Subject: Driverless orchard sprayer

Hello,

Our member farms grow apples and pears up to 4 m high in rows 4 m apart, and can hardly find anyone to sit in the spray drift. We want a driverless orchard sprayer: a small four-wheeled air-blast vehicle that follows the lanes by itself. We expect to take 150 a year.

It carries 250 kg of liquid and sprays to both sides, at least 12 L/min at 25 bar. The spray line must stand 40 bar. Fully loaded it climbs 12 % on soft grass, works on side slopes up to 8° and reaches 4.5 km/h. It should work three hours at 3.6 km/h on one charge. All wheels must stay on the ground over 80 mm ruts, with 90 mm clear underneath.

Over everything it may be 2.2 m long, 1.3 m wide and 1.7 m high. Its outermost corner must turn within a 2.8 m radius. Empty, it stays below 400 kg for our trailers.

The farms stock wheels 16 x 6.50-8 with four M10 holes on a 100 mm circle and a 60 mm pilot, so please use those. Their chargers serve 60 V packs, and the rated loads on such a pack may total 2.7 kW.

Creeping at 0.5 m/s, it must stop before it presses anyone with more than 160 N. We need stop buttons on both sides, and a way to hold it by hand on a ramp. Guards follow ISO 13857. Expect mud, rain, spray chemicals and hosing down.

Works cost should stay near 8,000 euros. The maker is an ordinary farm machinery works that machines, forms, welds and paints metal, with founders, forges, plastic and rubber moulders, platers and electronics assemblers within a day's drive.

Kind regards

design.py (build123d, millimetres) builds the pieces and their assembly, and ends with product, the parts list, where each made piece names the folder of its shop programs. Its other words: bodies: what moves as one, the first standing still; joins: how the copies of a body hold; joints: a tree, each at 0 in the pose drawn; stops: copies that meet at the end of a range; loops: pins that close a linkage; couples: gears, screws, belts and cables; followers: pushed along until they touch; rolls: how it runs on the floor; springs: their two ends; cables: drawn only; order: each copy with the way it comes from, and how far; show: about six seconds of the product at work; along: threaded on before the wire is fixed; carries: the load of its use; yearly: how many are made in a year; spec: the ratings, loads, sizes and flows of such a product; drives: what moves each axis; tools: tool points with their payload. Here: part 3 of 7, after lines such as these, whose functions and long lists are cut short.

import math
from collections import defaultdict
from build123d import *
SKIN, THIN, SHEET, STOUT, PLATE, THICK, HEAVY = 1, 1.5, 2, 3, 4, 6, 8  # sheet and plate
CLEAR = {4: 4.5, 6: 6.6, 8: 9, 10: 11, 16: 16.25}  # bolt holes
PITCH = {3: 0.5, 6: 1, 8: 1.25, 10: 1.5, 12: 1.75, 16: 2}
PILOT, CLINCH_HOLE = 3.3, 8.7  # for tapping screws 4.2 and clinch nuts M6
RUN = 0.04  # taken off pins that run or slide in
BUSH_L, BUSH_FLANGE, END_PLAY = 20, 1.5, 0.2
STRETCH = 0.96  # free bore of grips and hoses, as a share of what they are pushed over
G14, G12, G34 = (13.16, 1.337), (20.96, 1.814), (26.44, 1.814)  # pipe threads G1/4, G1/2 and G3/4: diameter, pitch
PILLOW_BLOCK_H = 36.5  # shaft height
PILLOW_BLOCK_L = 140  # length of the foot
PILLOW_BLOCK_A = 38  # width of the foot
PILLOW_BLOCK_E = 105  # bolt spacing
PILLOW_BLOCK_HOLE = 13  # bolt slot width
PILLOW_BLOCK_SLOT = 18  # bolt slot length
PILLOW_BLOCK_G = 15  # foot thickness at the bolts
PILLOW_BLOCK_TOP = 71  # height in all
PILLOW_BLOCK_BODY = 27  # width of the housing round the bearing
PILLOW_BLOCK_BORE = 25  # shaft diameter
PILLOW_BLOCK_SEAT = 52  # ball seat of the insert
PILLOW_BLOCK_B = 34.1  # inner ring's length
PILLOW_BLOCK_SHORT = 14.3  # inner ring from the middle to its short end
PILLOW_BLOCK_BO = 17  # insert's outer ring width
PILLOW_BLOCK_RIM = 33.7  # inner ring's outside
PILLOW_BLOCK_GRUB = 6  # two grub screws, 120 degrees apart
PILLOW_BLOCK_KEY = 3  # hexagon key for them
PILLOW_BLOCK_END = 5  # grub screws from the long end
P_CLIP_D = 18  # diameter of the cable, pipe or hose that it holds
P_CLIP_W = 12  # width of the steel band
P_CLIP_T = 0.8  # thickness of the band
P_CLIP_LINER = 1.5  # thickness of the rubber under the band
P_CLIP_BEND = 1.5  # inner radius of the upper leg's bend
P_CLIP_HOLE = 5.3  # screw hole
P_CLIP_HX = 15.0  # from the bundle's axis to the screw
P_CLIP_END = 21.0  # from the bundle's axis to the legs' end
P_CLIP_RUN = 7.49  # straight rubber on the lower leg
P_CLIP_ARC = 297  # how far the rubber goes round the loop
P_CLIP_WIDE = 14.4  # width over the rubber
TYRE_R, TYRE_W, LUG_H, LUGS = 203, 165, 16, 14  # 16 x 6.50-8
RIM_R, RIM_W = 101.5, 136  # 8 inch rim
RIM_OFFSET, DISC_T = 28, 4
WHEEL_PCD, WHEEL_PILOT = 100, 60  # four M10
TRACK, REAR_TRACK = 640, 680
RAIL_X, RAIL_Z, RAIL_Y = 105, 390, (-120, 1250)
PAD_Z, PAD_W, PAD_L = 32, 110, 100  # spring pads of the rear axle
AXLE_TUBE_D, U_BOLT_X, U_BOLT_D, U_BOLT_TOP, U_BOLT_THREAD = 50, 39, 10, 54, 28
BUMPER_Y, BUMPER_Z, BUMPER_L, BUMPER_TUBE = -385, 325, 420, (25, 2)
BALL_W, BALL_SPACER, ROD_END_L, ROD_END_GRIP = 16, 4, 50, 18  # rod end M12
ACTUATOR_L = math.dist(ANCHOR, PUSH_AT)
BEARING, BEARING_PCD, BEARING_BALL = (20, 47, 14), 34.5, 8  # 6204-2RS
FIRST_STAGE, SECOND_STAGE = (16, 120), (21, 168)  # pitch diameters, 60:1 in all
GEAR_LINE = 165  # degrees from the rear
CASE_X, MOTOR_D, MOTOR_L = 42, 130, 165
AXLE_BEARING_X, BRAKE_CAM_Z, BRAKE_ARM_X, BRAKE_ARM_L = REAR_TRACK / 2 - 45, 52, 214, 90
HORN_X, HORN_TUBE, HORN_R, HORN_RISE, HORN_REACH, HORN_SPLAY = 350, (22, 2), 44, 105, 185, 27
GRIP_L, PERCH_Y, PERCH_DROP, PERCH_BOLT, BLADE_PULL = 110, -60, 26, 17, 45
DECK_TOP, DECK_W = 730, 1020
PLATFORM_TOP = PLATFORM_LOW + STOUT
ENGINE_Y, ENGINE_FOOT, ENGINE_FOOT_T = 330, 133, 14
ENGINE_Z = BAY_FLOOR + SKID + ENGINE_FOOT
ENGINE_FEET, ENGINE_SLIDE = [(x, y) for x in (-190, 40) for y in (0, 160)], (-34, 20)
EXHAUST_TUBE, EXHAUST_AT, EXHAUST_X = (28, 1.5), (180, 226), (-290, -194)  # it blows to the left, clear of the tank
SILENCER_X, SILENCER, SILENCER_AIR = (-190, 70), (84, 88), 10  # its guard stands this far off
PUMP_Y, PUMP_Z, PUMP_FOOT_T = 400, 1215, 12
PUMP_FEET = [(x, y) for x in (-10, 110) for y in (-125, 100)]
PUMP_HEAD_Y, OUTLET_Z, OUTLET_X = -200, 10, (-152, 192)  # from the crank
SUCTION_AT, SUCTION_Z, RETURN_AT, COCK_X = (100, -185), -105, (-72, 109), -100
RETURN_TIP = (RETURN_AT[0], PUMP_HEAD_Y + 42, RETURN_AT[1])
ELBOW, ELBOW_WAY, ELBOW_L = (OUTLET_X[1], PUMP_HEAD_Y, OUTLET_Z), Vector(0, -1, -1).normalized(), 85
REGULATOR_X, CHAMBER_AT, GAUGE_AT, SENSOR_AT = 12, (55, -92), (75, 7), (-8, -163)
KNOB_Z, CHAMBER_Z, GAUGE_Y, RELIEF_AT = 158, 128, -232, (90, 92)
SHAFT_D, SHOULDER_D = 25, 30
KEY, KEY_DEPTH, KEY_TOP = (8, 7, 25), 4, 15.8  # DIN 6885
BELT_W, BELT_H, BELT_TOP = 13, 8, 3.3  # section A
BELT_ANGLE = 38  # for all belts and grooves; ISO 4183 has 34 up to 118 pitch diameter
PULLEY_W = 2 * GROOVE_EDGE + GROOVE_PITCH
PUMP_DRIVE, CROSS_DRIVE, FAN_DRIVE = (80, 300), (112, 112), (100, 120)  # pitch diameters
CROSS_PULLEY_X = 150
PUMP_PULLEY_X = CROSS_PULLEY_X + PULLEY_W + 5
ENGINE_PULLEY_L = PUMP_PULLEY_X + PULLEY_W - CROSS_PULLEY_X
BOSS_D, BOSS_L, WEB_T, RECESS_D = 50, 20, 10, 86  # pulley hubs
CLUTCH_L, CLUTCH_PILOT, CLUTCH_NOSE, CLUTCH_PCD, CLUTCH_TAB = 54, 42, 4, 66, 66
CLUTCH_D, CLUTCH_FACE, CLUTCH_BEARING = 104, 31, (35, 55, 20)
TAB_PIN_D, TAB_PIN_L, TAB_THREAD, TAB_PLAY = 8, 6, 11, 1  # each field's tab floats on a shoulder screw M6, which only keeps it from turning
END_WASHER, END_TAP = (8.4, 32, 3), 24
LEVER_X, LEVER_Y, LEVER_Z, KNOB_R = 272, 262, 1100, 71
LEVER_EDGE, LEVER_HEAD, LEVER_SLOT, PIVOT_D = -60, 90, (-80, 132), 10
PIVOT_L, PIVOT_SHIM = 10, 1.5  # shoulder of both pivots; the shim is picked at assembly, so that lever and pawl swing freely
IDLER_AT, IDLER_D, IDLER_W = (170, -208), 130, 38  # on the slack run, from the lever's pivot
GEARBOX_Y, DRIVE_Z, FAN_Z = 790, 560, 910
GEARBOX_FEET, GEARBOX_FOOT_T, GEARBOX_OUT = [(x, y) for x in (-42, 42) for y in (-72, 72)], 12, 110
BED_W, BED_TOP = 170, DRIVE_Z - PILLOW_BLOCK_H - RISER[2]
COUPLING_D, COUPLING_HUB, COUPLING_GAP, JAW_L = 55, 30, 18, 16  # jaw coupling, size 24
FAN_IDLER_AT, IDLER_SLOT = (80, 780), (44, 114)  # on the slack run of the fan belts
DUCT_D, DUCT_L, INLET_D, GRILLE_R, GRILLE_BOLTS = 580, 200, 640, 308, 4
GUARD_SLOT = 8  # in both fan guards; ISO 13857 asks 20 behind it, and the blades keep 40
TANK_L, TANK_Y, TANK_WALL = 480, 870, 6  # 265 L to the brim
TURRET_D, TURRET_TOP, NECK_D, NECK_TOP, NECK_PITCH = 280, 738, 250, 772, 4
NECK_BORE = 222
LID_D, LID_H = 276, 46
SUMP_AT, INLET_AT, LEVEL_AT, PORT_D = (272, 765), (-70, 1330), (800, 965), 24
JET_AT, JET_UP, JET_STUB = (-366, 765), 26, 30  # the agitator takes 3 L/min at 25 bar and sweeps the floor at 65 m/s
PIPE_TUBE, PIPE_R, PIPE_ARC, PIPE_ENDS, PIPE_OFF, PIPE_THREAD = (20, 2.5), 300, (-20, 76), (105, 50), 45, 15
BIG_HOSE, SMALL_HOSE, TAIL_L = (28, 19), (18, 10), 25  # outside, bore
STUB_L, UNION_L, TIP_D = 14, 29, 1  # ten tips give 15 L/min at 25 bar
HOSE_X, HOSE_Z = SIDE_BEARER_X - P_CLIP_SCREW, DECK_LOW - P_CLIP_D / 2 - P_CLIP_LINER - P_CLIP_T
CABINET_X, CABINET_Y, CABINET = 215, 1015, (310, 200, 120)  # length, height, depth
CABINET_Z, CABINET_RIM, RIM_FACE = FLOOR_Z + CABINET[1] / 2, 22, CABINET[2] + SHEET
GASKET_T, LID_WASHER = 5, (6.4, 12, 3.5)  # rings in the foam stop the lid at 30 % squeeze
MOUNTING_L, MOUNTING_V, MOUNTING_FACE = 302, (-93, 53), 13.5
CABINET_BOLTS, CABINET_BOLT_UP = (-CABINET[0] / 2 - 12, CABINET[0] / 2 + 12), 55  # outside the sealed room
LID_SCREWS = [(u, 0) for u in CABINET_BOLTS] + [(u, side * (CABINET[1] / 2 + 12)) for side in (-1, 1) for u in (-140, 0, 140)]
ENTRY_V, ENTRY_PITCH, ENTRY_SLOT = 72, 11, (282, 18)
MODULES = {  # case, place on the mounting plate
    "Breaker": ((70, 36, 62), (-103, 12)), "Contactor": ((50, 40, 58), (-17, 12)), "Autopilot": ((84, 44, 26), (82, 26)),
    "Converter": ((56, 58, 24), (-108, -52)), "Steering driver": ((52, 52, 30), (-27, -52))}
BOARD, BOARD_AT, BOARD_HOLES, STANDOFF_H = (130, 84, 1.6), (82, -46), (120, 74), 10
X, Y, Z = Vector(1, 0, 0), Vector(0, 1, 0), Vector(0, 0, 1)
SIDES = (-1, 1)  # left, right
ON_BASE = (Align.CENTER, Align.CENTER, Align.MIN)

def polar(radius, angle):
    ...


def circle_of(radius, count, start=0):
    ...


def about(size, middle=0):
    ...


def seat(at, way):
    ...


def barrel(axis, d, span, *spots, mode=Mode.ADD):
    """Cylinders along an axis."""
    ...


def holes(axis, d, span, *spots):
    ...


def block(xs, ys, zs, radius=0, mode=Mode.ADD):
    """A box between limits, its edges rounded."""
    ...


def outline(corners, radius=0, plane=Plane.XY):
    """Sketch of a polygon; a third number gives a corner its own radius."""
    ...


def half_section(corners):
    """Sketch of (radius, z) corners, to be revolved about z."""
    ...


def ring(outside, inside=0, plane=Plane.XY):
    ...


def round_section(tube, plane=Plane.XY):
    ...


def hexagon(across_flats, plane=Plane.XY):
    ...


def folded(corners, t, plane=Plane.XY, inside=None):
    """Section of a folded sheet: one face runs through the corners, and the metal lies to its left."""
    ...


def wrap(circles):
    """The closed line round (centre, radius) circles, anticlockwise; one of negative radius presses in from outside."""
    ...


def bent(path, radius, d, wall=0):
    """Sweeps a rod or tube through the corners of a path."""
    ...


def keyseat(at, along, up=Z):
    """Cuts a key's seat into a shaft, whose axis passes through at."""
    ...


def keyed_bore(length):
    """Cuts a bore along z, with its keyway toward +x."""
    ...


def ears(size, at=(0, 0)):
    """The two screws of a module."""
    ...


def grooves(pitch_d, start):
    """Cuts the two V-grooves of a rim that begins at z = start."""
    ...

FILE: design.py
BOARD_SPOTS = [(BOARD_AT[0] + u, BOARD_AT[1] + v) for u in about(BOARD_HOLES[0]) for v in about(BOARD_HOLES[1])]


def make_cabinet():
    """Floor, back wall and roof; it lies on its back wall."""
    length, height, depth = CABINET
    with BuildPart() as cabinet:
        extrude(folded([(-height / 2, depth), (-height / 2, 0), (height / 2, 0), (height / 2, depth)], THIN, Plane.YZ), length / 2 + CABINET_RIM, both=True)
        with BuildSketch():
            with Locations((0, ENTRY_V)):
                RectangleRounded(*ENTRY_SLOT, 4)
        extrude(amount=THIN, mode=Mode.SUBTRACT)
        holes(Y, CLEAR[6], (-height / 2, 0), *[(u, CABINET_BOLT_UP) for u in CABINET_BOLTS])
    return cabinet.part


def make_cabinet_end():
    half, depth = CABINET[1] / 2 - THIN, CABINET[2]
    with BuildPart() as end:
        extrude(outline([(-half, THIN, THIN), (half, THIN, THIN), (half, depth), (-half, depth)], plane=Plane.YZ), THIN / 2, both=True)
    return end.part


def make_mounting_plate():
    low, high = MOUNTING_V
    with BuildPart() as plate:
        extrude(folded([(high, THIN), (high, MOUNTING_FACE), (low, MOUNTING_FACE), (low, THIN)], THIN, Plane.YZ), MOUNTING_L / 2, both=True)
        holes(Z, PILOT, (THIN, MOUNTING_FACE), *[spot for size, at in MODULES.values() for spot in ears(size, at)])
        holes(Z, 4.2, (THIN, MOUNTING_FACE), *BOARD_SPOTS)  # clinch standoffs M3
    return plate.part


def lid_layer(t, hole, window=True):
    """Rim, gasket and lid share their outline."""
    with BuildPart() as layer:
        with BuildSketch():
            RectangleRounded(CABINET[0] + 2 * CABINET_RIM, CABINET[1] + 2 * CABINET_RIM, CABINET_RIM)
            with Locations(*LID_SCREWS):
                Circle(hole / 2, mode=Mode.SUBTRACT)
            if window:
                RectangleRounded(CABINET[0] - 2 * THIN, CABINET[1] - 2 * THIN, 2, mode=Mode.SUBTRACT)
        extrude(amount=t)
    return layer.part


def make_cabinet_rim():
    return lid_layer(SHEET, CLINCH_HOLE)


def make_cabinet_lid():
    return lid_layer(SHEET, CLEAR[6], window=False)


def make_cabinet_gasket():
    return lid_layer(GASKET_T, LID_WASHER[1])


def make_switching_board():
    with BuildPart() as board:
        with BuildSketch():
            Rectangle(*BOARD[:2])
            with GridLocations(*BOARD_HOLES, 2, 2):
                Circle(1.6, mode=Mode.SUBTRACT)
        extrude(amount=BOARD[2])
    return board.part


# ================================================================ standard parts
HEADS = {6: (10, 6.6, 14.2), 8: (13, 8.1, 18), 10: (15, 9.2, 22.3)}  # DIN 6921: flats, height, flange
NUT_SIZES = {6: (10, 6, 14.2), 8: (13, 8, 17.9), 10: (15, 10, 21.8), 12: (18, 13.8, 26), 16: (24, 18.3, 34.5)}  # DIN 6923; ISO 7044 from M12


def flanged_hexagon(flats, height, across):
    edge = 0.07 * across
    extrude(hexagon(flats), height)
    revolve(half_section([(0, 0), (across / 2, 0), (across / 2, edge), (0.45 * flats, edge + 0.25 * (across - flats)), (0, 2 * edge)]), Axis.Z)


def flange_bolt(d, length):
    with BuildPart() as bolt:
        flanged_hexagon(*HEADS[d])
        barrel(Z, d, (-length, 0))
        chamfer(bolt.edges().sort_by(Axis.Z)[0], 0.7 * PITCH[d])
    return bolt.part


def draw_bolt(length):
    """M10, threaded to the head."""
    with BuildPart() as bolt:
        extrude(hexagon(16), 6.4)
        barrel(Z, 10, (-length, 0))
        chamfer(bolt.edges().sort_by(Axis.Z)[0], 1)
    return bolt.part


def flange_nut(d):
    with BuildPart() as nut:
        flanged_hexagon(*NUT_SIZES[d])
        holes(Z, d, (0, NUT_SIZES[d][1]))
    return nut.part


def make_clinch_nut():
    with BuildPart() as nut:
        extrude(ring(11, 6), 4)
        extrude(ring(CLINCH_HOLE, 6), -0.9)
    return nut.part


def make_cable_adjuster():
    with BuildPart() as adjuster:
        barrel(Z, 8, about(28))
        extrude(hexagon(10, Plane.XY.offset(14)), 12)
        holes(Z, 5.2, (-14, 26))
    return adjuster.part


def make_p_clip_band():
    r, b = P_CLIP_D / 2 + P_CLIP_LINER + P_CLIP_T / 2, P_CLIP_BEND + P_CLIP_T / 2  # to the middle of the band: the loop, the upper leg's bend
    zl, zu = r + P_CLIP_T / 2, 1.5 * P_CLIP_T + 0.2
    fall = math.asin((zl - zu - b) / (r + b))
    xb = (r + b) * math.cos(fall)
    deg = math.degrees(fall)
    with BuildPart() as band:
        with BuildLine(Plane.XZ) as path:
            Line((P_CLIP_END, P_CLIP_T / 2), (0, P_CLIP_T / 2))
            CenterArc((0, zl), r, -90, -270 - deg)
            CenterArc((xb, zu + b), b, 180 - deg, 90 + deg)
            Line((xb, zu), (P_CLIP_END, zu))
        with BuildSketch(Plane(origin=(P_CLIP_END, 0, P_CLIP_T / 2), x_dir=(0, 1, 0), z_dir=(-1, 0, 0))):
            Rectangle(P_CLIP_W, P_CLIP_T)
        sweep(path=path.line)
        with Locations((P_CLIP_HX, 0)):
            Cylinder(P_CLIP_HOLE / 2, 10, mode=Mode.SUBTRACT)
        fillet(band.edges().filter_by(Axis.Z).group_by(Axis.X)[-1], 0.4 * P_CLIP_W)  # the legs' rounded ends
    return band.part


def make_p_clip_liner():
    r = P_CLIP_D / 2 + P_CLIP_LINER  # the band's inside
    zl = r + P_CLIP_T
    with BuildPart() as liner:
        with BuildSketch(Plane.YZ) as channel:  # a channel that grips the band's edges
            with Locations((0, (P_CLIP_T + P_CLIP_LINER - 0.8) / 2)):
                Rectangle(P_CLIP_WIDE, P_CLIP_T + P_CLIP_LINER + 0.8)
            with Locations((0, P_CLIP_T / 2)):
                Rectangle(P_CLIP_W + 0.1, P_CLIP_T + 0.1, mode=Mode.SUBTRACT)
            with Locations((0, -0.5)):
                Rectangle(P_CLIP_W - 4, 1.2, mode=Mode.SUBTRACT)
        extrude(amount=P_CLIP_RUN)
        revolve(channel.sketch, axis=Axis((0, 0, zl), (0, 1, 0)), revolution_arc=P_CLIP_ARC)
        split(bisect_by=Plane.XY)  # the screw presses the lips flat on the face below
    return liner.part


def make_jam_nut():
    with BuildPart() as nut:
        extrude(hexagon(18), 6)
        holes(Z, 12, (0, 6))
    return nut.part


def pan_screw(d, length, head, height):
    with BuildPart() as screw:
        barrel(Z, head, (0, height))
        fillet(screw.edges().sort_by(Axis.Z)[-1], 0.55 * height)
        barrel(Z, d, (-length, 0))
        for a, b in ((d, d / 5), (d / 5, d)):
            block(about(a), about(b), (0.4 * height, height), mode=Mode.SUBTRACT)
    return screw.part


def set_screw(d, length):
    with BuildPart() as screw:
        barrel(Z, d, (-length, 0))
        chamfer(screw.edges().sort_by(Axis.Z)[0], 0.6)
        extrude(hexagon(d / 2), -0.45 * d, mode=Mode.SUBTRACT)
    return screw.part


def make_cap_screw():
    with BuildPart() as screw:
        barrel(Z, 18, (0, 12))
        barrel(Z, 12, (-45, 0))
        extrude(hexagon(10, Plane.XY.offset(12)), -6, mode=Mode.SUBTRACT)
    return screw.part


def make_pivot_screw():
    with BuildPart() as screw:
        barrel(Z, 16, (0, 7))
        barrel(Z, PIVOT_D - RUN, (-PIVOT_L - END_PLAY, 0))
        barrel(Z, 8, (-PIVOT_L - HEAVY, 0))
        extrude(hexagon(5, Plane.XY.offset(7)), -4, mode=Mode.SUBTRACT)
    return screw.part


def make_anchor_bolt():
    with BuildPart() as bolt:
        barrel(Z, 16, (0, 7))
        barrel(Z, PIVOT_D - RUN, (-CLEVIS_H - END_PLAY, 0))
        barrel(Z, 8, (-CLEVIS_H - 13, 0))
        extrude(hexagon(5, Plane.XY.offset(7)), -4, mode=Mode.SUBTRACT)
    return bolt.part


def make_key():
    with BuildPart() as key:
        with BuildSketch():
            SlotOverall(KEY[2], KEY[0])
        extrude(amount=KEY[1])
    return key.part


def flanged_bush(bore, outside, collar):
    with BuildPart() as bush:
        extrude(ring(collar, bore), BUSH_FLANGE)
        extrude(ring(outside, bore), -BUSH_L)
    return bush.part


def make_grease_nipple():
    with BuildPart() as nipple:
        extrude(hexagon(7), 3)
        barrel(Z, 6, (-5, 0))
        barrel(Z, 4, (3, 7))
        with Locations((0, 0, 8)):
            Sphere(3.2)
    return nipple.part


def make_bearing_inner():
    bore, _, width = BEARING
    with BuildPart() as inner:
        extrude(ring(28.6, bore), width)
        with Locations((0, 0, width / 2)):
            Torus(BEARING_PCD / 2, BEARING_BALL / 2 + RUN, mode=Mode.SUBTRACT)
    return inner.part


def make_bearing_outer():
    _, outside, width = BEARING
    with BuildPart() as outer:
        extrude(ring(outside, 28.8), width)
        for span in ((0, 0.5), (width - 0.5, width)):
            holes(Z, 40, span)  # the seals lie a little deep
        with Locations((0, 0, width / 2)):
            Torus(BEARING_PCD / 2, BEARING_BALL / 2)
    return outer.part


def make_rod_end():
    with BuildPart() as body:
        barrel(Z, 30, about(12))
        barrel(X, 17.5, (-ROD_END_L, -13))
        extrude(hexagon(19, Plane.YZ.offset(-ROD_END_L)), 6.5)
        holes(X, 12, (-ROD_END_L, 22 - ROD_END_L))
        Sphere(11.15, mode=Mode.SUBTRACT)
    return body.part


def make_rod_end_ball():
    with BuildPart() as ball:
        Sphere(11.1)
        Box(30, 30, BALL_W, mode=Mode.INTERSECT)
        holes(Z, 12, about(BALL_W))
    return ball.part


def make_pillow_block_housing():
    hub = PILLOW_BLOCK_TOP - PILLOW_BLOCK_H
    with BuildPart() as housing:
        with BuildSketch():
            RectangleRounded(PILLOW_BLOCK_L, PILLOW_BLOCK_A, 0.3 * PILLOW_BLOCK_A)
        extrude(amount=PILLOW_BLOCK_G)
        fillet(housing.edges().group_by(Axis.Z)[-1], 2)
        with BuildSketch(Plane.XZ):
            with Locations((0, PILLOW_BLOCK_H)):
                Circle(hub)
            Polygon((-1.12 * hub, 0.5 * PILLOW_BLOCK_G), (1.12 * hub, 0.5 * PILLOW_BLOCK_G), (hub, PILLOW_BLOCK_H), (-hub, PILLOW_BLOCK_H), align=None)
        extrude(amount=PILLOW_BLOCK_BODY / 2, both=True)
        split(bisect_by=Plane.XY)  # nothing hangs below the foot
        with Locations(Pos(0, 0, PILLOW_BLOCK_H) * Rot(0, 40, 0)):  # the grease nipple
            Cylinder(3.5, hub + 3, align=(Align.CENTER, Align.CENTER, Align.MIN))
            Cylinder(2.2, hub + 7, align=(Align.CENTER, Align.CENTER, Align.MIN))
        with Locations((0, 0, PILLOW_BLOCK_H)):
            Sphere(PILLOW_BLOCK_SEAT / 2 + 0.2, mode=Mode.SUBTRACT)  # the insert swivels in this seat
        with Locations((0, PILLOW_BLOCK_BODY / 2, PILLOW_BLOCK_H)):
            Box(PILLOW_BLOCK_BO + 0.6, PILLOW_BLOCK_BODY, PILLOW_BLOCK_SEAT + 0.4, mode=Mode.SUBTRACT)  # the insert goes in here, turned on edge
        Box(1.7 * hub, PILLOW_BLOCK_A - 14, 0.6 * PILLOW_BLOCK_G, mode=Mode.SUBTRACT)  # hollow below
        with BuildSketch():
            with Locations((-PILLOW_BLOCK_E / 2, 0), (PILLOW_BLOCK_E / 2, 0)):
                SlotOverall(PILLOW_BLOCK_SLOT, PILLOW_BLOCK_HOLE)
        extrude(amount=PILLOW_BLOCK_G, mode=Mode.SUBTRACT)
    return housing.part


def make_pillow_block_outer_ring():
    with BuildPart() as ring:
        Sphere(PILLOW_BLOCK_SEAT / 2)
        Cylinder(PILLOW_BLOCK_SEAT, PILLOW_BLOCK_BO, mode=Mode.INTERSECT)
        Cylinder(PILLOW_BLOCK_RIM / 2 + 0.05, PILLOW_BLOCK_BO, mode=Mode.SUBTRACT)
        with Locations((0, 0, -PILLOW_BLOCK_BO / 2), (0, 0, PILLOW_BLOCK_BO / 2)):
            Cylinder(0.2 * PILLOW_BLOCK_RIM + 0.3 * PILLOW_BLOCK_SEAT, 2.4, mode=Mode.SUBTRACT)  # the seals lie a little deep
    return Location((0, 0, PILLOW_BLOCK_H), (90, 0, 0)) * ring.part


def make_pillow_block_inner_ring():
    with BuildPart() as ring:
        Cylinder(PILLOW_BLOCK_RIM / 2, PILLOW_BLOCK_B, align=(Align.CENTER, Align.CENTER, Align.MIN))
        chamfer(ring.edges().filter_by(GeomType.CIRCLE), 0.6)
        Cylinder(PILLOW_BLOCK_BORE / 2, 3 * PILLOW_BLOCK_B, mode=Mode.SUBTRACT)
        for turn in (80, -160):
            side = Pos(0, 0, PILLOW_BLOCK_B - PILLOW_BLOCK_END) * Rot(0, 0, turn) * Pos(PILLOW_BLOCK_RIM / 2, 0, 0) * Rot(0, 90, 0)
            with Locations(side):
                Cylinder(PILLOW_BLOCK_GRUB / 2, 1.6, mode=Mode.SUBTRACT)  # a grub screw, just under the surface
            with BuildSketch(Plane(side)):
                RegularPolygon(PILLOW_BLOCK_KEY / math.sqrt(3), 6)
            extrude(amount=-3, mode=Mode.SUBTRACT)
    return Location((0, PILLOW_BLOCK_SHORT, PILLOW_BLOCK_H), (90, 0, 0)) * ring.part


def tube_plug(tube, head=3):
    width, height, wall = tube
    with BuildPart() as cap:
        for less, radius, length in ((0, 1.5 * wall, head), (2 * wall, wall, -8)):
            with BuildSketch():
                RectangleRounded(width - less, height - less, radius)
            extrude(amount=length)
        block(about(width - 4 * wall), about(height - 4 * wall), (-8, 0), mode=Mode.SUBTRACT)
    return cap.part


def make_bumper_plug():
    d, wall = BUMPER_TUBE
    with BuildPart() as cap:
        barrel(Z, d, (0, 3))
        extrude(round_section((d - 2 * wall + 0.04, wall)), -8)
    return cap.part


def hose_clip(hose):
    with BuildPart() as clip:
        extrude(ring(hose[0] + 1.6, hose[0]), 4.5, both=True)
        barrel(Y, 8, (-8, 10), (hose[0] / 2 + 4.3, 0))
    return clip.part


def grommet(hole, t):
    r, lip = hole / 2, 0.55 * hole
    with BuildPart() as rubber:
        revolve(half_section([(r - 3, 2), (r + 3, 2), (r + 3, 0), (r, 0), (r, -t), (lip, -t), (lip, -t - 2), (r - 3, -t - 2)]), Axis.Z)
    return rubber.part


# ================================================================ wheels and transaxle
def make_tyre():
    half, bead, carcass = TYRE_W / 2, RIM_W / 2, TYRE_R - LUG_H
    wall = [(RIM_R, bead), (RIM_R + 14, bead), (142, half, 40), (carcass - 12, half - 6), (carcass, half - 26)]
    air = [(RIM_R, bead - 10), (142, half - 10, 40), (carcass - 9, half - 20, 24)]
    tread = [(carcass - 5, half - 28), (160, half - 7), (170, half - 1), (TYRE_R - 12, half - 1), (TYRE_R, half - 22)]

    def both(corners):
        return half_section(corners + [(r, -z, *rest) for r, z, *rest in corners[::-1]])

    lug = [(-34, -8), (-12, -8), (22, 44), (32, half), (10, half), (2, 50)]
    with BuildPart() as tyre:
        bars = [outline([(u, v * SIDES[k % 2]) for u, v in lug], plane=Plane.YZ.rotated((0, 0, k * 180 / LUGS)).offset(150)) for k in range(2 * LUGS)]
        extrude(Sketch([bar.face() for bar in bars]), TYRE_R)
        revolve(both(tread), Axis.Z, mode=Mode.INTERSECT)
        revolve(both(wall), Axis.Z)
        revolve(both(air), Axis.Z, mode=Mode.SUBTRACT)
    return tyre.part


def make_rim():
    bead = RIM_W / 2
    lip = [(RIM_R, bead), (RIM_R + 12, bead), (RIM_R + 12, bead + 3), (RIM_R - 3, bead + 3, 3)]
    with BuildPart() as rim:
        revolve(half_section(lip + [(r, -z, *rest) for r, z, *rest in lip[::-1]]), Axis.Z)
        disc = (RIM_OFFSET, RIM_OFFSET + DISC_T)
        barrel(Z, 2 * RIM_R - 2, disc)
        holes(Z, WHEEL_PILOT, disc)
        holes(Z, CLEAR[10], disc, *circle_of(WHEEL_PCD / 2, 4))
        holes(Z, 22, disc, *circle_of(79, 4, 45))
    return rim.part


LAY_AT = polar(sum(SECOND_STAGE) / 2, GEAR_LINE)
MOTOR_AT = polar(sum(SECOND_STAGE + FIRST_STAGE) / 2, GEAR_LINE)
CROWN_SPAN, PINION_SPAN = (-33, -13), (8, 28)  # the two gear planes


def make_transaxle_case():
    with BuildPart() as case:
        with BuildSketch(Plane.YZ):
            make_face(wrap([((0, 0), 95), (MOTOR_AT, MOTOR_D / 2)]).edges())
        extrude(amount=CASE_X, both=True)
        barrel(X, AXLE_TUBE_D, about(2 * AXLE_BEARING_X))
        for s in SIDES:
            block(about(46, s * RAIL_X), about(44), (0, PAD_Z))
            barrel(X, 66, (s * (AXLE_BEARING_X - 12), s * (AXLE_BEARING_X + 24)))
            barrel(X, 156, (s * (AXLE_BEARING_X + 24), s * (AXLE_BEARING_X + 28)))  # brake back plate
            barrel(X, 137, (s * (AXLE_BEARING_X + 28), s * (AXLE_BEARING_X + 54)))  # brake shoes
            holes(X, 120, (s * (AXLE_BEARING_X + 28), s * (AXLE_BEARING_X + 54)))
            holes(X, 12.1, (s * (AXLE_BEARING_X + 24), s * (AXLE_BEARING_X + 28)), (0, BRAKE_CAM_Z))
            holes(X, 52, (s * AXLE_BEARING_X, s * (AXLE_BEARING_X + 28)))
        holes(X, 42, about(2 * AXLE_BEARING_X))
        for d, spot in ((176, (0, 0)), (FIRST_STAGE[1] + 8, LAY_AT), (50, MOTOR_AT)):
            holes(X, d, about(2 * CASE_X - 12), spot)
        holes(X, 15.1, about(2 * CASE_X - 3), LAY_AT)
        holes(X, 15.1, about(2 * CASE_X), MOTOR_AT)
    return case.part


def make_half_shaft():
    face = REAR_TRACK / 2 + RIM_OFFSET
    with BuildPart() as shaft:
        revolve(half_section([(0, 6), (14, 6), (22, 14), (22, 19.9), (12.5, 19.9), (12.5, face - 14), (69, face - 14), (69, face - 43), (75, face - 43), (75, face),
                              (WHEEL_PILOT / 2 - 0.1, face), (WHEEL_PILOT / 2 - 0.1, face + 6), (0, face + 6)]), Axis.Z)
        holes(Z, 10, (face - 14, face), *circle_of(WHEEL_PCD / 2, 4))
    return shaft.part


def make_axle_seal():
    with BuildPart() as seal:
        revolve(half_section([(26, 0), (26, 7), (13.5, 7), (11.8, 2), (13, 0.5), (15, 0.5), (15.5, 5), (24, 5), (24, 0)]), Axis.Z)
    return seal.part


def make_brake_arm():
    """The cam that spreads the shoes, its spindle and its arm."""
    plate = AXLE_BEARING_X + 24
    with BuildPart() as arm:
        with BuildSketch(Plane.XY.offset(BRAKE_ARM_X)):
            make_face(wrap([((0, 0), 11), ((BRAKE_ARM_L, 0), 7)]).edges())
        extrude(amount=PLATE / 2, both=True)
        barrel(Z, 12, (BRAKE_ARM_X, plate + 5))
        for span in ((plate - 3, plate - 0.1), (plate + 4.1, plate + 28)):
            barrel(Z, 15.8, span)
    return arm.part


def make_differential():
    with BuildPart() as carrier:
        barrel(X, SECOND_STAGE[1] - 0.4, CROWN_SPAN)
        barrel(X, 68, about(2 * CASE_X - 12.2))
        barrel(X, 41.9, about(2 * CASE_X + 16))
        holes(X, 52, about(40))
        holes(X, 25.1, about(2 * CASE_X + 16))
    return carrier.part


def make_layshaft():
    with BuildPart() as shaft:
        barrel(X, 15, about(2 * CASE_X - 3.2))
        barrel(X, SECOND_STAGE[0] - 0.4, CROWN_SPAN)
        barrel(X, FIRST_STAGE[1] - 0.4, PINION_SPAN)
    return shaft.part


def make_motor_stator():
    with BuildPart() as stator:
        barrel(X, MOTOR_D - 12, (0, MOTOR_L))
        for x in range(0, MOTOR_L - 5, 14):
            barrel(X, MOTOR_D, (x, x + 5))  # cooling ribs
        holes(X, 66, (16, MOTOR_L - 22))
        holes(X, 35, (0, MOTOR_L - 6))
    return stator.part

def make_motor_rotor():
    with BuildPart() as rotor:
        barrel(X, 15, (-CASE_X - 40, CASE_X + MOTOR_L - 7))
        barrel(X, FIRST_STAGE[0] - 0.4, PINION_SPAN)
        barrel(X, 65, (CASE_X + 24, CASE_X + MOTOR_L - 30))
        barrel(X, 76, (-CASE_X - 8, -CASE_X - 0.2))  # brake disc
    return rotor.part


def make_motor_brake():
    with BuildPart() as brake:
        barrel(X, 104, (-48, 0))
        holes(X, 80, (-8.2, 0))
        holes(X, 17, (-44, 0))
        barrel(Z, 8, (40, 95), (-26, 0))  # hand release
    return brake.part


CLEVIS_H, BARREL_END = 30, 232  # the actuator's fork and tube


def make_actuator_body():
    with BuildPart() as body:
        barrel(Z, 28, about(CLEVIS_H))
        block((0, 30), about(28), about(CLEVIS_H))
        block((-15, 24), about(30), about(HEAVY + 0.4), mode=Mode.SUBTRACT)
        block((26, 72), (-78, 22), about(56), 8)
        block((72, BARREL_END), about(40), about(40), 5)
        barrel(X, 54, (72, 180), (-49, 0))
        block((190, 222), about(18), (20, 34), 2)  # stroke sensor
        holes(X, 25.1, (40, BARREL_END))
        holes(Z, PIVOT_D, about(CLEVIS_H))
    return body.part


def make_actuator_rod():
    """Its origin is the middle of the ball end."""
    with BuildPart() as rod:
        barrel(X, 25, (88 - ACTUATOR_L, -ROD_END_L))
        barrel(X, 12, (-ROD_END_L, ROD_END_GRIP - ROD_END_L))
    return rod.part


# ================================================================ engine; origin on its shaft, at x = 0
def make_engine_block():
    foot, top = -ENGINE_FOOT, ENGINE_FOOT_T - ENGINE_FOOT
    with BuildPart() as engine:
        block((-205, 55), (-52, 177), (foot, top), 3)
        block((-168, 18), (-100, 130), (top - 10, 96), 18)  # crankcase
        barrel(X, 170, (-215, -160))
        barrel(X, 170, (10, 24))
        barrel(X, 84, (24, CROSS_PULLEY_X - 12))
        with Locations(Pos(-85, 0, 0) * Rot(-65, 0, 0)):
            with Locations((0, 0, 140)):
                Box(92, 92, 200)  # cylinder
            with Locations(*[(0, 0, 132 + 13 * k) for k in range(7)]):
                Box(132, 124, 5)
        barrel(X, 66, (-200, -95), (-128, 18))  # starter
        block((-170, -70), (-140, -90), (78, 150), 10)  # governor and choke bracket
        block((-130, -84), (-128, -90), (-90, -20), 8)  # oil filler
        for x in (-232, -40):
            block((x, x + 22), (-105, 70), (140, 172))  # tank brackets
        block((-215, -30), (-105, 60), (132, 146))
        block((-60, 12), (-135, -60), (80, 168), 4)  # carburettor
        holes(X, SHOULDER_D + 0.1, (-160, CROSS_PULLEY_X))
        holes(X, 122, (-122, -48))
        holes(Z, CLEAR[10], (foot, top), *ENGINE_FEET)
    return engine.part


def make_engine_cowl():
    with BuildPart() as cowl:
        barrel(X, 256, (-266, -215))
        fillet(cowl.edges().sort_by(Axis.X)[0], 18)
        barrel(X, 176, (-288, -266))
        fillet(cowl.edges().sort_by(Axis.X)[0], 10)
        holes(X, 14, (-288, -280), *circle_of(60, 16))  # air holes of the recoil starter
        block((-286, -215), (-150, -100), (-40, 126), 10)  # switch box
        block((-290, -262), (-176, -146), (100, 150), 10)  # starter grip
    return cowl.part


def make_fuel_tank():
    with BuildPart() as tank:
        block((-250, -10), (-135, 95), (172, 296), 26)
        extrude(outline([(-254, -139), (-6, -139), (-6, 99), (-254, 99)], 30, Plane.XY.offset(216)), 3)  # seam
        barrel(Z, 62, (296, 318), (-165, -40))
        barrel(Z, 10, (300, 316), *[(x - 165, y - 40) for x, y in circle_of(29, 10)])  # the cap's grip
        block((-248, -12), (-133, 93), (174, 294), 24, Mode.SUBTRACT)
    return tank.part


def make_air_cleaner():
    with BuildPart() as cleaner:
        block((12, 84), (-190, -70), (130, 266), 20)
        extrude(outline([(10, -192), (86, -192), (86, -68), (10, -68)], 22, Plane.XY.offset(170)), 5)  # rim of the cover
        barrel(Z, 20, (266, 274), (48, -130))  # its nut
    return cleaner.part


def make_silencer():
    (y, z), stub = EXHAUST_AT, (EXHAUST_X[1] - 20, SILENCER_X[0] + 10)
    with BuildPart() as silencer:
        block(SILENCER_X, about(SILENCER[0], y), about(SILENCER[1], z), 16)
        bent([(6, 70, 96), (6, 70, 140), (6, y, 140), (6, y, z)], 28, 26)  # from the exhaust port
        barrel(X, EXHAUST_TUBE[0] - 2 * EXHAUST_TUBE[1] - 0.2, stub, EXHAUST_AT)
        holes(X, 21, stub, EXHAUST_AT)
    return silencer.part


def make_silencer_guard():
    """A hood on two studs over silencer and tail pipe; it keeps heat from the fuel tank, and hands off."""
    y, z = EXHAUST_AT
    (front, back), (low, top) = about(SILENCER[0] + 2 * SILENCER_AIR, y), about(SILENCER[1] + 2 * SILENCER_AIR, z)
    with BuildPart() as guard:
        extrude(folded([(front, low), (front, top), (back, top), (back, low)], SKIN, Plane.YZ.offset(EXHAUST_X[0]), 14), SILENCER_X[1] - EXHAUST_X[0])
        barrel(Z, 14, (top - SILENCER_AIR, top + 4), (SILENCER_X[0] + 40, y), (SILENCER_X[1] - 40, y))
    return guard.part


def make_engine_switch():
    with BuildPart() as switch:
        barrel(Y, 34, (-150, -105), (-196, 139))
        block((-214, -178), (-160, -150), (134, 144), 2)
    return switch.part


ENGINE_END = CROSS_PULLEY_X + ENGINE_PULLEY_L
PUMP_CLUTCH_X, CROSS_CLUTCH_X = PUMP_PULLEY_X - CLUTCH_L, CROSS_PULLEY_X - CLUTCH_L
CLUTCH_SEAT = CLUTCH_L + CLUTCH_NOSE


def shaft_end(start, shoulder, length):
    """A shaft along x with a keyed seat of that length and a tapped end, 1 short of what it carries."""
    end = shoulder + length - 1
    barrel(X, SHOULDER_D, (start, shoulder))
    barrel(X, SHAFT_D, (shoulder, end))
    keyseat((shoulder + length / 2, 0, 0), X)
    holes(X, 8, (end - END_TAP, end))


def make_crankshaft():
    with BuildPart() as shaft:
        shaft_end(-159.9, CROSS_PULLEY_X, ENGINE_PULLEY_L)
        for span in ((-121.9, -100), (-70, -48.1)):
            barrel(X, 116, span)
    return shaft.part


# ================================================================ pump; origin on its crank, at x = 0
PLUNGER_XS = (18, 50, 82)


def make_pump_crankcase():
    foot = PLATFORM_TOP - PUMP_Z
    with BuildPart() as case:
        block((-15, 115), (-72, 72), (-78, 66), 24)
        block((-2, 102), (-150, -60), (-34, 34), 6)
        barrel(X, 84, (-32, PUMP_CLUTCH_X - 1))
        block((90, PUMP_CLUTCH_X), about(26), (30, CLUTCH_TAB + 12), 3)
        for x in {x for x, _ in PUMP_FEET}:
            block(about(30, x), (-142, 117), (foot, foot + PUMP_FOOT_T), 3)
            block(about(26, 0.85 * x + 7.5), (-100, 50), (foot + 6, -20), 4)
        holes(X, SHOULDER_D + 0.1, (-24, PUMP_CLUTCH_X))
        holes(X, 96, (2, 98))
        holes(Y, 22, (-150, -40), *[(x, 0) for x in PLUNGER_XS])
        holes(X, 6, (PUMP_CLUTCH_X - 18, PUMP_CLUTCH_X), (0, CLUTCH_TAB))
        holes(Z, CLEAR[8], (foot, foot + PUMP_FOOT_T), *PUMP_FEET)
    return case.part


def make_pump_crank():
    with BuildPart() as crank:
        shaft_end(-23.9, PUMP_CLUTCH_X, CLUTCH_SEAT)
        for x, throw in zip(PLUNGER_XS, circle_of(11, 3)):
            barrel(X, 58, about(31.8, x), throw)
    return crank.part


def make_pump_head():
    y, (left, right), small, big = PUMP_HEAD_Y, OUTLET_X, SMALL_HOSE[1], BIG_HOSE[1]
    with BuildPart() as head:
        block((-28, 128), (GAUGE_Y, -150), (-42, 44), 10)
        for x, z in ((-6, -14), (24, -22)):
            extrude(hexagon(24, Plane((x, GAUGE_Y + 2, z), X, -Y)), 12)  # valve caps
        barrel(Z, 60, (40, KNOB_Z), (REGULATOR_X, y))
        barrel(Z, 16, (KNOB_Z, KNOB_Z + 24), (REGULATOR_X, y))
        barrel(Y, 40, (y - 40, y), (REGULATOR_X, 105))
        extrude(hexagon(24, Plane((REGULATOR_X, y - 40, 105), X, -Y)), 8)
        extrude(hexagon(62, Plane((REGULATOR_X, y, 56), Y, Z)), 16)  # the regulator's union nut
        barrel(X, 16, (REGULATOR_X, RELIEF_AT[0]), (y, RELIEF_AT[1]))  # relief spindle
        extrude(hexagon(10, Plane((RELIEF_AT[0], y, RELIEF_AT[1]), Y, X)), 10)
        barrel(X, 30, (RETURN_AT[0] - 16, REGULATOR_X), (y, RETURN_AT[1]))
        barrel(Y, big, (y, RETURN_TIP[1]), RETURN_AT)
        extrude(hexagon(36, Plane((-24, y, RETURN_AT[1]), Y, -X)), 14)
        barrel(X, 48, (-75, -20), (y, OUTLET_Z))
        barrel(Y, 40, (y - 30, y), (-52, OUTLET_Z))
        extrude(hexagon(27, Plane((-52, y - 30, OUTLET_Z), X, -Y)), 12)  # cap on the spare outlet
        barrel(X, 28, (left + UNION_L + STUB_L, -70), (y, OUTLET_Z))  # ball cock
        barrel(Z, 16, (OUTLET_Z, OUTLET_Z + 20), (COCK_X, y))
        block(about(6, COCK_X), about(6, y), (OUTLET_Z, OUTLET_Z + 30))
        barrel(X, G12[0], (left + UNION_L, 0), (y, OUTLET_Z))
        barrel(X, 22, (120, right + 12), (y, OUTLET_Z))
        with Locations(seat(ELBOW, ELBOW_WAY)):
            Cylinder(9, ELBOW_L - UNION_L, align=ON_BASE)
            with Locations((0, 0, ELBOW_L - UNION_L - STUB_L)):
                Cylinder(G12[0] / 2, STUB_L, align=ON_BASE)
        barrel(Z, 32, (SUCTION_Z + TAIL_L, -30), SUCTION_AT)
        barrel(Z, big, (SUCTION_Z, -30), SUCTION_AT)
        block(about(40, CHAMBER_AT[0]), (-165, CHAMBER_AT[1] + 18), (36, 66), 6)
        barrel(Z, 34, (60, CHAMBER_Z), CHAMBER_AT)
        holes(X, small - 3, (left, right + 3), (y, OUTLET_Z))
        holes(Z, big - 5, (SUCTION_Z, 0), SUCTION_AT)
        holes(Y, 24, (y - 6, -156), *[(x, 0) for x in PLUNGER_XS])
        barrel(Y, 21.9, (-170, -50), *[(x, 0) for x in PLUNGER_XS])  # plungers
        holes(Y, 4, (GAUGE_Y, y), GAUGE_AT)
        with Locations(seat(ELBOW, ELBOW_WAY)):
            Cylinder(small / 2 - 2, ELBOW_L, align=ON_BASE, mode=Mode.SUBTRACT)
        holes(Z, 12, (0, RETURN_AT[1]), (REGULATOR_X, y))
        holes(X, big - 5, (RETURN_AT[0] - 9, REGULATOR_X + 8), (y, RETURN_AT[1]))
        holes(Y, big - 6, (y, RETURN_TIP[1]), RETURN_AT)
        holes(Z, G14[0], (30, 44), SENSOR_AT)
        holes(Y, G14[0], (GAUGE_Y, GAUGE_Y + 14), GAUGE_AT)
        holes(Z, G34[0], (CHAMBER_Z - 18, CHAMBER_Z), CHAMBER_AT)
    return head.part


def make_air_chamber():
    with BuildPart() as chamber:
        revolve(half_section([(0, 0), (40, 0), (60, 22, 10), (60, 156, 52), (0, 156)]), Axis.Z)
        barrel(Z, G34[0], (-15, 0))
        revolve(half_section([(0, -15), (6, -15), (6, 3), (39, 3), (57, 23, 8), (57, 153, 49), (0, 153)]), Axis.Z, mode=Mode.SUBTRACT)
    return chamber.part


def make_regulator_knob():
    with BuildPart() as knob:
        revolve(half_section([(0, 0), (37, 0), (37, 20), (33, 26), (33, 74), (52, 80, 4), (52, 96, 8), (24, 114, 20), (0, 114)]), Axis.Z)
        holes(Z, 24, (70, 114), *circle_of(56, 8, 22.5))
        holes(Z, 16, (0, 30))
    return knob.part


def make_gauge_case():
    with BuildPart() as case:
        barrel(Z, G14[0], (-10, 0))
        extrude(hexagon(19), 12)
        barrel(Z, 98, (12, 40))
        holes(Z, 86, (34, 37))
        holes(Z, 82, (37, 40))
    return case.part


def make_gauge_dial():
    with BuildPart() as dial:
        barrel(Z, 86, (34, 37))
        with Locations((0, 0, 37)):
            with PolarLocations(35, 11, -45, 297):
                Box(9, 1.6, 1.2, mode=Mode.SUBTRACT)
            with PolarLocations(8, 1, 40):
                Box(46, 3, 2)
    return dial.part


def make_relief_lever():
    with BuildPart() as lever:
        extrude(outline([(0, -14), (16, -14), (28, 98), (6, 98), (0, 14)], 4, Plane.XZ), 11, both=True)
        extrude(hexagon(10, Plane.YZ), 10, mode=Mode.SUBTRACT)
    return lever.part


def make_cock_handle():
    with BuildPart() as handle:
        barrel(Z, 12, (0, 10))
        block((-34, 46), about(18), (8, 15), 3)
        block(about(6), about(6), (0, 10), mode=Mode.SUBTRACT)
    return handle.part


def make_pressure_sensor():
    with BuildPart() as sensor:
        barrel(Z, G14[0], (-10, 0))
        extrude(hexagon(19), 8)
        barrel(Z, 18, (8, 44))
    return sensor.part


# ================================================================ clutches, gearbox, belts
def make_clutch_field():
    with BuildPart() as field:
        barrel(Z, 100, (TAB_PLAY, 22))
        holes(Z, CLUTCH_PILOT + 0.1, (0, CLUTCH_FACE))
        extrude(outline([(40, -12), (CLUTCH_TAB + 10, -12, 6), (CLUTCH_TAB + 10, 12, 6), (40, 12)], plane=Plane.XY.offset(TAB_PLAY)), STOUT)
        holes(Z, TAB_PIN_D + 2 * TAB_PLAY, (0, TAB_PLAY + STOUT), (CLUTCH_TAB, 0))
    return field.part


def make_tab_screw():
    with BuildPart() as screw:
        barrel(Z, 13, (0, 5.5))
        barrel(Z, TAB_PIN_D - RUN, (-TAB_PIN_L, 0))
        barrel(Z, 6, (-TAB_PIN_L - TAB_THREAD, 0))
        extrude(hexagon(4, Plane.XY.offset(5.5)), -3, mode=Mode.SUBTRACT)
    return screw.part


def make_clutch_rotor():
    with BuildPart() as rotor:
        barrel(Z, CLUTCH_PILOT - RUN, (0, CLUTCH_FACE + 1))
        barrel(Z, CLUTCH_PILOT + 6, (0, TAB_PLAY - END_PLAY))  # the ring that keeps the field's bearing on the hub
        barrel(Z, CLUTCH_D, (22.3, CLUTCH_FACE))
        barrel(Z, CLUTCH_BEARING[0], (0, CLUTCH_SEAT))
        keyed_bore(CLUTCH_SEAT)
    return rotor.part


def make_clutch_armature():
    """With the pulley it runs free on its bearing."""
    bore, outside, width = CLUTCH_BEARING
    with BuildPart() as armature:
        barrel(Z, CLUTCH_D, (CLUTCH_FACE, CLUTCH_FACE + 5))
        barrel(Z, CLUTCH_PCD + 14, (CLUTCH_FACE, CLUTCH_L))
        barrel(Z, CLUTCH_PILOT - RUN, (CLUTCH_L, CLUTCH_SEAT - 0.5))
        holes(Z, outside, (CLUTCH_FACE, CLUTCH_FACE + 1 + width))
        holes(Z, bore + 1, (0, CLUTCH_SEAT))
        holes(Z, 6, (CLUTCH_L - 19, CLUTCH_L), *circle_of(CLUTCH_PCD / 2, 4, 45))
    return armature.part


def make_pump_pulley():
    rim = PUMP_DRIVE[1] + 2 * BELT_TOP
    with BuildPart() as pulley:
        extrude(ring(rim, CLUTCH_PILOT), PULLEY_W)
        grooves(PUMP_DRIVE[1], 0)
        holes(Z, rim - 36, (WEB_T, PULLEY_W))
        holes(Z, 78, (0, WEB_T), *circle_of(90, 5))
        holes(Z, CLEAR[6], (0, WEB_T), *circle_of(CLUTCH_PCD / 2, 4, 45))
    return pulley.part


def make_gearbox_case():
    foot = BED_TOP - DRIVE_Z
    with BuildPart() as case:
        block(about(110), about(110), (foot + 4, 55), 10)
        block(about(110), about(170), (foot, foot + GEARBOX_FOOT_T), 3)
        barrel(X, 76, (50, CROSS_CLUTCH_X - 1))
        barrel(Y, 58, (50, GEARBOX_OUT - COUPLING_HUB - 3))
        block((30, CROSS_CLUTCH_X), about(26), (30, CLUTCH_TAB + 12), 3)
        block(about(88), about(88), about(88), 8, Mode.SUBTRACT)
        holes(X, SHOULDER_D + 0.1, (0, CROSS_CLUTCH_X))
        holes(Y, SHOULDER_D + 0.1, (0, GEARBOX_OUT))
        holes(X, 6, (CROSS_CLUTCH_X - 18, CROSS_CLUTCH_X), (0, CLUTCH_TAB))
        holes(Z, CLEAR[8], (foot, foot + GEARBOX_FOOT_T), *GEARBOX_FEET)
    return case.part


def bevel_wheel(axis):
    with Locations(seat(axis * 24, axis)):
        Cone(23.5, 35.5, 12, align=ON_BASE)
    barrel(axis, 44, (36, 43.9))


def make_gearbox_input():
    with BuildPart() as shaft:
        shaft_end(30, CROSS_CLUTCH_X, CLUTCH_SEAT)
        bevel_wheel(X)
    return shaft.part


COUPLING_Y = GEARBOX_Y + GEARBOX_OUT - COUPLING_HUB


def jaws(count, plane=Plane.XY):
    with BuildSketch(plane) as sketch:
        with PolarLocations(0, count, 30):
            Polygon(polar(14, -18), polar(COUPLING_D, -18), polar(COUPLING_D, 18), polar(14, 18), align=None)
        Circle(COUPLING_D / 2, mode=Mode.INTERSECT)
    return sketch.sketch


def make_coupling_hub():
    with BuildPart() as hub:
        barrel(Z, COUPLING_D, (0, COUPLING_HUB))
        extrude(jaws(3, Plane.XY.offset(COUPLING_HUB)), JAW_L)
        keyed_bore(COUPLING_HUB)
        holes(Y, 8, (0, COUPLING_D), (0, COUPLING_HUB / 2))  # M8 set screw
    return hub.part


def make_coupling_spider():
    with BuildPart() as spider:
        barrel(Z, COUPLING_D - 1, (0, COUPLING_GAP))
        extrude(jaws(6), COUPLING_GAP, mode=Mode.SUBTRACT)
    return spider.part


def make_gearbox_output():
    with BuildPart() as shaft:
        barrel(Y, SHOULDER_D, (30, COUPLING_Y - GEARBOX_Y))
        barrel(Y, SHAFT_D, (30, GEARBOX_OUT))
        keyseat((0, COUPLING_Y - GEARBOX_Y + COUPLING_HUB / 2, 0), Y)
        bevel_wheel(Y)
    return shaft.part


def v_belt(circles):
    """A belt round (centre, pitch radius) circles."""
    line = wrap(circles)
    run = line.edges().filter_by(GeomType.LINE).sort_by(SortBy.LENGTH)[-1]
    out = (run % 0).cross(Z)
    out *= math.copysign(1, out.dot(run @ 0.5 - Vector(*circles[0][0])))
    low, under = BELT_W / 2 - BELT_H * math.tan(math.radians(BELT_ANGLE / 2)), BELT_TOP - BELT_H
    with BuildPart() as belt:
        sweep(outline([(BELT_TOP, -BELT_W / 2), (BELT_TOP, BELT_W / 2), (under, low), (under, -low)], plane=Plane(origin=run @ 0, x_dir=out, z_dir=run % 0)), line)
    return belt.part


IDLER_Y, IDLER_Z = LEVER_Y + IDLER_AT[0], LEVER_Z + IDLER_AT[1]


def make_pump_belt():
    return v_belt([((0, 0), PUMP_DRIVE[0] / 2), ((IDLER_Y - ENGINE_Y, IDLER_Z - ENGINE_Z), -IDLER_D / 2 - BELT_TOP),
                   ((PUMP_Y - ENGINE_Y, PUMP_Z - ENGINE_Z), PUMP_DRIVE[1] / 2)])


def make_cross_belt():
    return v_belt([((0, 0), CROSS_DRIVE[0] / 2), ((GEARBOX_Y - ENGINE_Y, DRIVE_Z - ENGINE_Z), CROSS_DRIVE[1] / 2)])


def make_fan_belt():
    return v_belt([((0, 0), FAN_DRIVE[0] / 2), ((FAN_IDLER_AT[0], FAN_IDLER_AT[1] - DRIVE_Z), -IDLER_D / 2 - BELT_TOP),
                   ((0, FAN_Z - DRIVE_Z), FAN_DRIVE[1] / 2)])


def make_idler():
    with BuildPart() as idler:
        barrel(Z, IDLER_D, (1, IDLER_W - 1))
        for z in (0, IDLER_W / 2 + 2):
            extrude(ring(IDLER_D - 8, 44, Plane.XY.offset(z)), IDLER_W / 2 - 2, mode=Mode.SUBTRACT)
        holes(Z, 20.1, (0, IDLER_W))
        holes(Z, 26.1, (7.9, IDLER_W - 7.9))
    return idler.part


def make_idler_sleeve():
    with BuildPart() as inner:
        barrel(Z, 20, (0, IDLER_W))
        barrel(Z, 26, (8, IDLER_W - 8))
        holes(Z, 10.2, (0, IDLER_W))
    return inner.part


def make_clamp_knob():
    with BuildPart() as knob:
        revolve(half_section([(0, -2 * HEAVY), (4, -2 * HEAVY), (4, 0), (9, 0), (9, 26), (21, 52, 16), (14, 74, 10), (0, 74)]), Axis.Z)
    return knob.part


def grip(bore, outside, length):
    """Its origin is the end of the bar that it covers."""
    with BuildPart() as rubber:
        barrel(Z, outside, (-length, 4))
        fillet(rubber.edges().sort_by(Axis.Z)[-1], 3.5)
        holes(Z, STRETCH * bore, (-length, 0))
    return rubber.part


def make_brake_perch():
    with BuildPart() as perch:
        block(about(32), about(24), (-PERCH_DROP - 12, PERCH_BOLT + 11), 3)
        holes(Y, HORN_TUBE[0], about(24))
        block(about(2), about(24), (0, PERCH_BOLT + 11), mode=Mode.SUBTRACT)
        holes(X, 6, (-16, 0), (0, PERCH_BOLT))
        holes(X, CLEAR[6], (0, 16), (0, PERCH_BOLT))
        block(about(14.2), about(24), (-PERCH_DROP - 12, -14), mode=Mode.SUBTRACT)
        barrel(X, 6, about(20), (0, -PERCH_DROP))
    return perch.part


def make_brake_blade():
    with BuildPart() as blade:
        extrude(outline([(8, 8), (-8, 8), (-8, -14), (-34, -52), (-92, -124), (-80, -134), (-16, -66), (8, -24)], 5, Plane.YZ), 7, both=True)
        holes(X, 6.1, about(14))
    return blade.part


def make_fan_grille():
    with BuildPart() as grille:
        barrel(Z, 90, (2, 6))
        with BuildSketch(Plane.XZ):
            with Locations(*[(r, 6.5) for r in range(52, DUCT_D // 2 + 6, GUARD_SLOT + 3)]):
                RegularPolygon(1.5, 6)
        revolve(axis=Axis.Z)
        with PolarLocations(0, 2 * GRILLE_BOLTS):
            with Locations((40, 0, 2)):
                Box(DUCT_D / 2 - 33, 5, 4, align=(Align.MIN, Align.CENTER, Align.MIN))
        barrel(Z, 26, (0, STOUT), *circle_of(GRILLE_R, GRILLE_BOLTS, 45))
        holes(Z, CLEAR[6], (0, STOUT), *circle_of(GRILLE_R, GRILLE_BOLTS, 45))
    return grille.part


# ================================================================ plumbing
BASKET_LIP, BOSS_H, STRAINER_OUT = 2, 22, (-62, -108)
COCK_D, COCK_Z, SWIVEL_SIDE = 26, -47, 10
DRAIN_Z, SPOUT_Z = -240, -300  # the spout ends under the tray, with room for a bucket
VALVE_L, COIL_Z, CORE_D, CORE_L, VALVE_LIFT = 50, 18, 12, 35, 10
SENSOR_FLANGE, SENSOR_STUD, LID_SEAL = 2, 24, (234, 249, 2.5)
VALVE_STUB = VALVE_L - 12 + STUB_L


def make_tank_lid():
    with BuildPart() as lid:
        barrel(Z, LID_D - 10, (18 - LID_H, 18))
        fillet(lid.edges().sort_by(Axis.Z)[-1], 8)
        barrel(Z, 14, (18 - LID_H, 8), *circle_of(LID_D / 2 - 7, 18))
        holes(Z, NECK_D, (18 - LID_H, 0))
        holes(Z, NECK_D - 30, (0, 14))
        holes(Z, 6, (0, 18))  # breather
    return lid.part


def make_basket():
    r = NECK_BORE / 2 - 0.5
    with BuildPart() as basket:
        revolve(half_section([(0, -160), (r - 14, -160), (r, 0), (r + 5, 0), (r + 5, BASKET_LIP), (r - 2, BASKET_LIP), (r - 16, -158), (0, -158)]), Axis.Z)
        holes(Z, 24, (-160, -158), *circle_of(70, 12), *circle_of(34, 6))
    return basket.part


def make_sump_boss():
    with BuildPart() as boss:
        barrel(Z, 60, (0, 5))
        barrel(Z, 42, (5, BOSS_H))
        barrel(Z, PORT_D - 0.4, (-4, 0))
        holes(Z, 19, (-4, BOSS_H))
        holes(Z, G34[0], (4, BOSS_H))
    return boss.part


def make_sensor_boss():
    with BuildPart() as boss:
        barrel(Z, 36, (-SENSOR_FLANGE, 0))
        barrel(Z, PORT_D - 0.4, (-SENSOR_STUD - 6, 0))
        holes(Z, 12, (-SENSOR_STUD - 3, 0))
    return boss.part


def make_hose_union():
    """Its origin is the end of the threaded stub that it seals on."""
    with BuildPart() as union:
        extrude(hexagon(27, Plane.XY.offset(2 - STUB_L)), UNION_L - TAIL_L + STUB_L - 2)
        barrel(Z, SMALL_HOSE[1], (0, UNION_L))
        holes(Z, G12[0], (-STUB_L, 0))
        holes(Z, SMALL_HOSE[1] - 3, (0, UNION_L))
    return union.part


def make_strainer():
    """It hangs from the sump boss, its outlet toward the nose."""
    tip, z = STRAINER_OUT
    with BuildPart() as strainer:
        barrel(Z, G34[0], (0, 15))
        extrude(hexagon(36), -14)
        barrel(Z, 44, (-80, -14))
        barrel(Z, 72, (z - 24, -80))
        barrel(Z, 62, (z - 104, z - 24))
        barrel(Z, 44, (DRAIN_Z - 20, z - 104))
        barrel(Z, BIG_HOSE[1], (SPOUT_Z, DRAIN_Z))
        barrel(Y, BIG_HOSE[1], (tip, 0), (0, z))
        holes(Z, 19, (z, 15))
        holes(Z, 14, (SPOUT_Z, z))
        holes(X, COCK_D + 0.1, (-14.1, 22), (0, COCK_Z), (0, DRAIN_Z))
        holes(Z, 54, (z - 100, z + 14))
        holes(Y, BIG_HOSE[1] - 4, (tip, 0), (0, z))
    return strainer.part


def make_suction_cock():
    with BuildPart() as cock:
        barrel(X, COCK_D, (-14, 26))
        block((22.2, 32), about(14), about(50), 3)
        holes(Z, 14, about(COCK_D))
    return cock.part


def make_drain_cock():
    """It is drawn shut."""
    with BuildPart() as cock:
        barrel(X, COCK_D, (-14, 26))
        block((22.2, 32), about(44), about(12), 3)
        holes(Y, 14, about(COCK_D))
    return cock.part


def make_agitator_jet():
    """A tee in the left pressure line, screwed up into a boss; its stem rises through the tank's floor and squirts along it."""
    tee, top = HOSE_Z - DECK_TOP, JET_UP + 8
    with BuildPart() as jet:
        barrel(Z, 18, (-BOSS_H, top))
        barrel(Z, G34[0], (-BOSS_H, 15 - BOSS_H))
        block(about(32), about(2 * (JET_STUB - STUB_L)), (tee - 16, -BOSS_H), 2)
        barrel(Y, G12[0], about(2 * JET_STUB), (0, tee))
        holes(Y, SMALL_HOSE[1] - 3, about(2 * JET_STUB), (0, tee))
        holes(Z, 6, (tee, JET_UP + 3))
        holes(X, TIP_D, (0, 9), (0, JET_UP))
    return jet.part


def make_return_fitting():
    with BuildPart() as fitting:
        barrel(Z, 52, (0, 6))
        barrel(Z, PORT_D - 0.4, (-TANK_WALL - 2, 0))
        barrel(Z, BIG_HOSE[1], (-TANK_WALL - 2 - TAIL_L, 6 + TAIL_L))
        holes(Z, BIG_HOSE[1] - 5, about(100))
    return fitting.part


def make_section_valve():
    """Its origin is the end of the spray pipe; the coil points along x."""
    with BuildPart() as valve:
        block(about(34), about(34), (-12, VALVE_L - 12), 4)
        barrel(X, 36, (15, 62), (0, COIL_Z))
        barrel(Z, G12[0], (0, VALVE_STUB))
        holes(Z, PIPE_TUBE[0], (-12, 2))
        holes(Z, SMALL_HOSE[1] - 3, (0, VALVE_STUB))
        holes(X, CORE_D + 0.1, (-VALVE_LIFT / 2, VALVE_LIFT / 2 + CORE_L), (0, COIL_Z))
    return valve.part


def make_valve_core():
    with BuildPart() as core:
        barrel(X, CORE_D, (0, CORE_L))
    return core.part
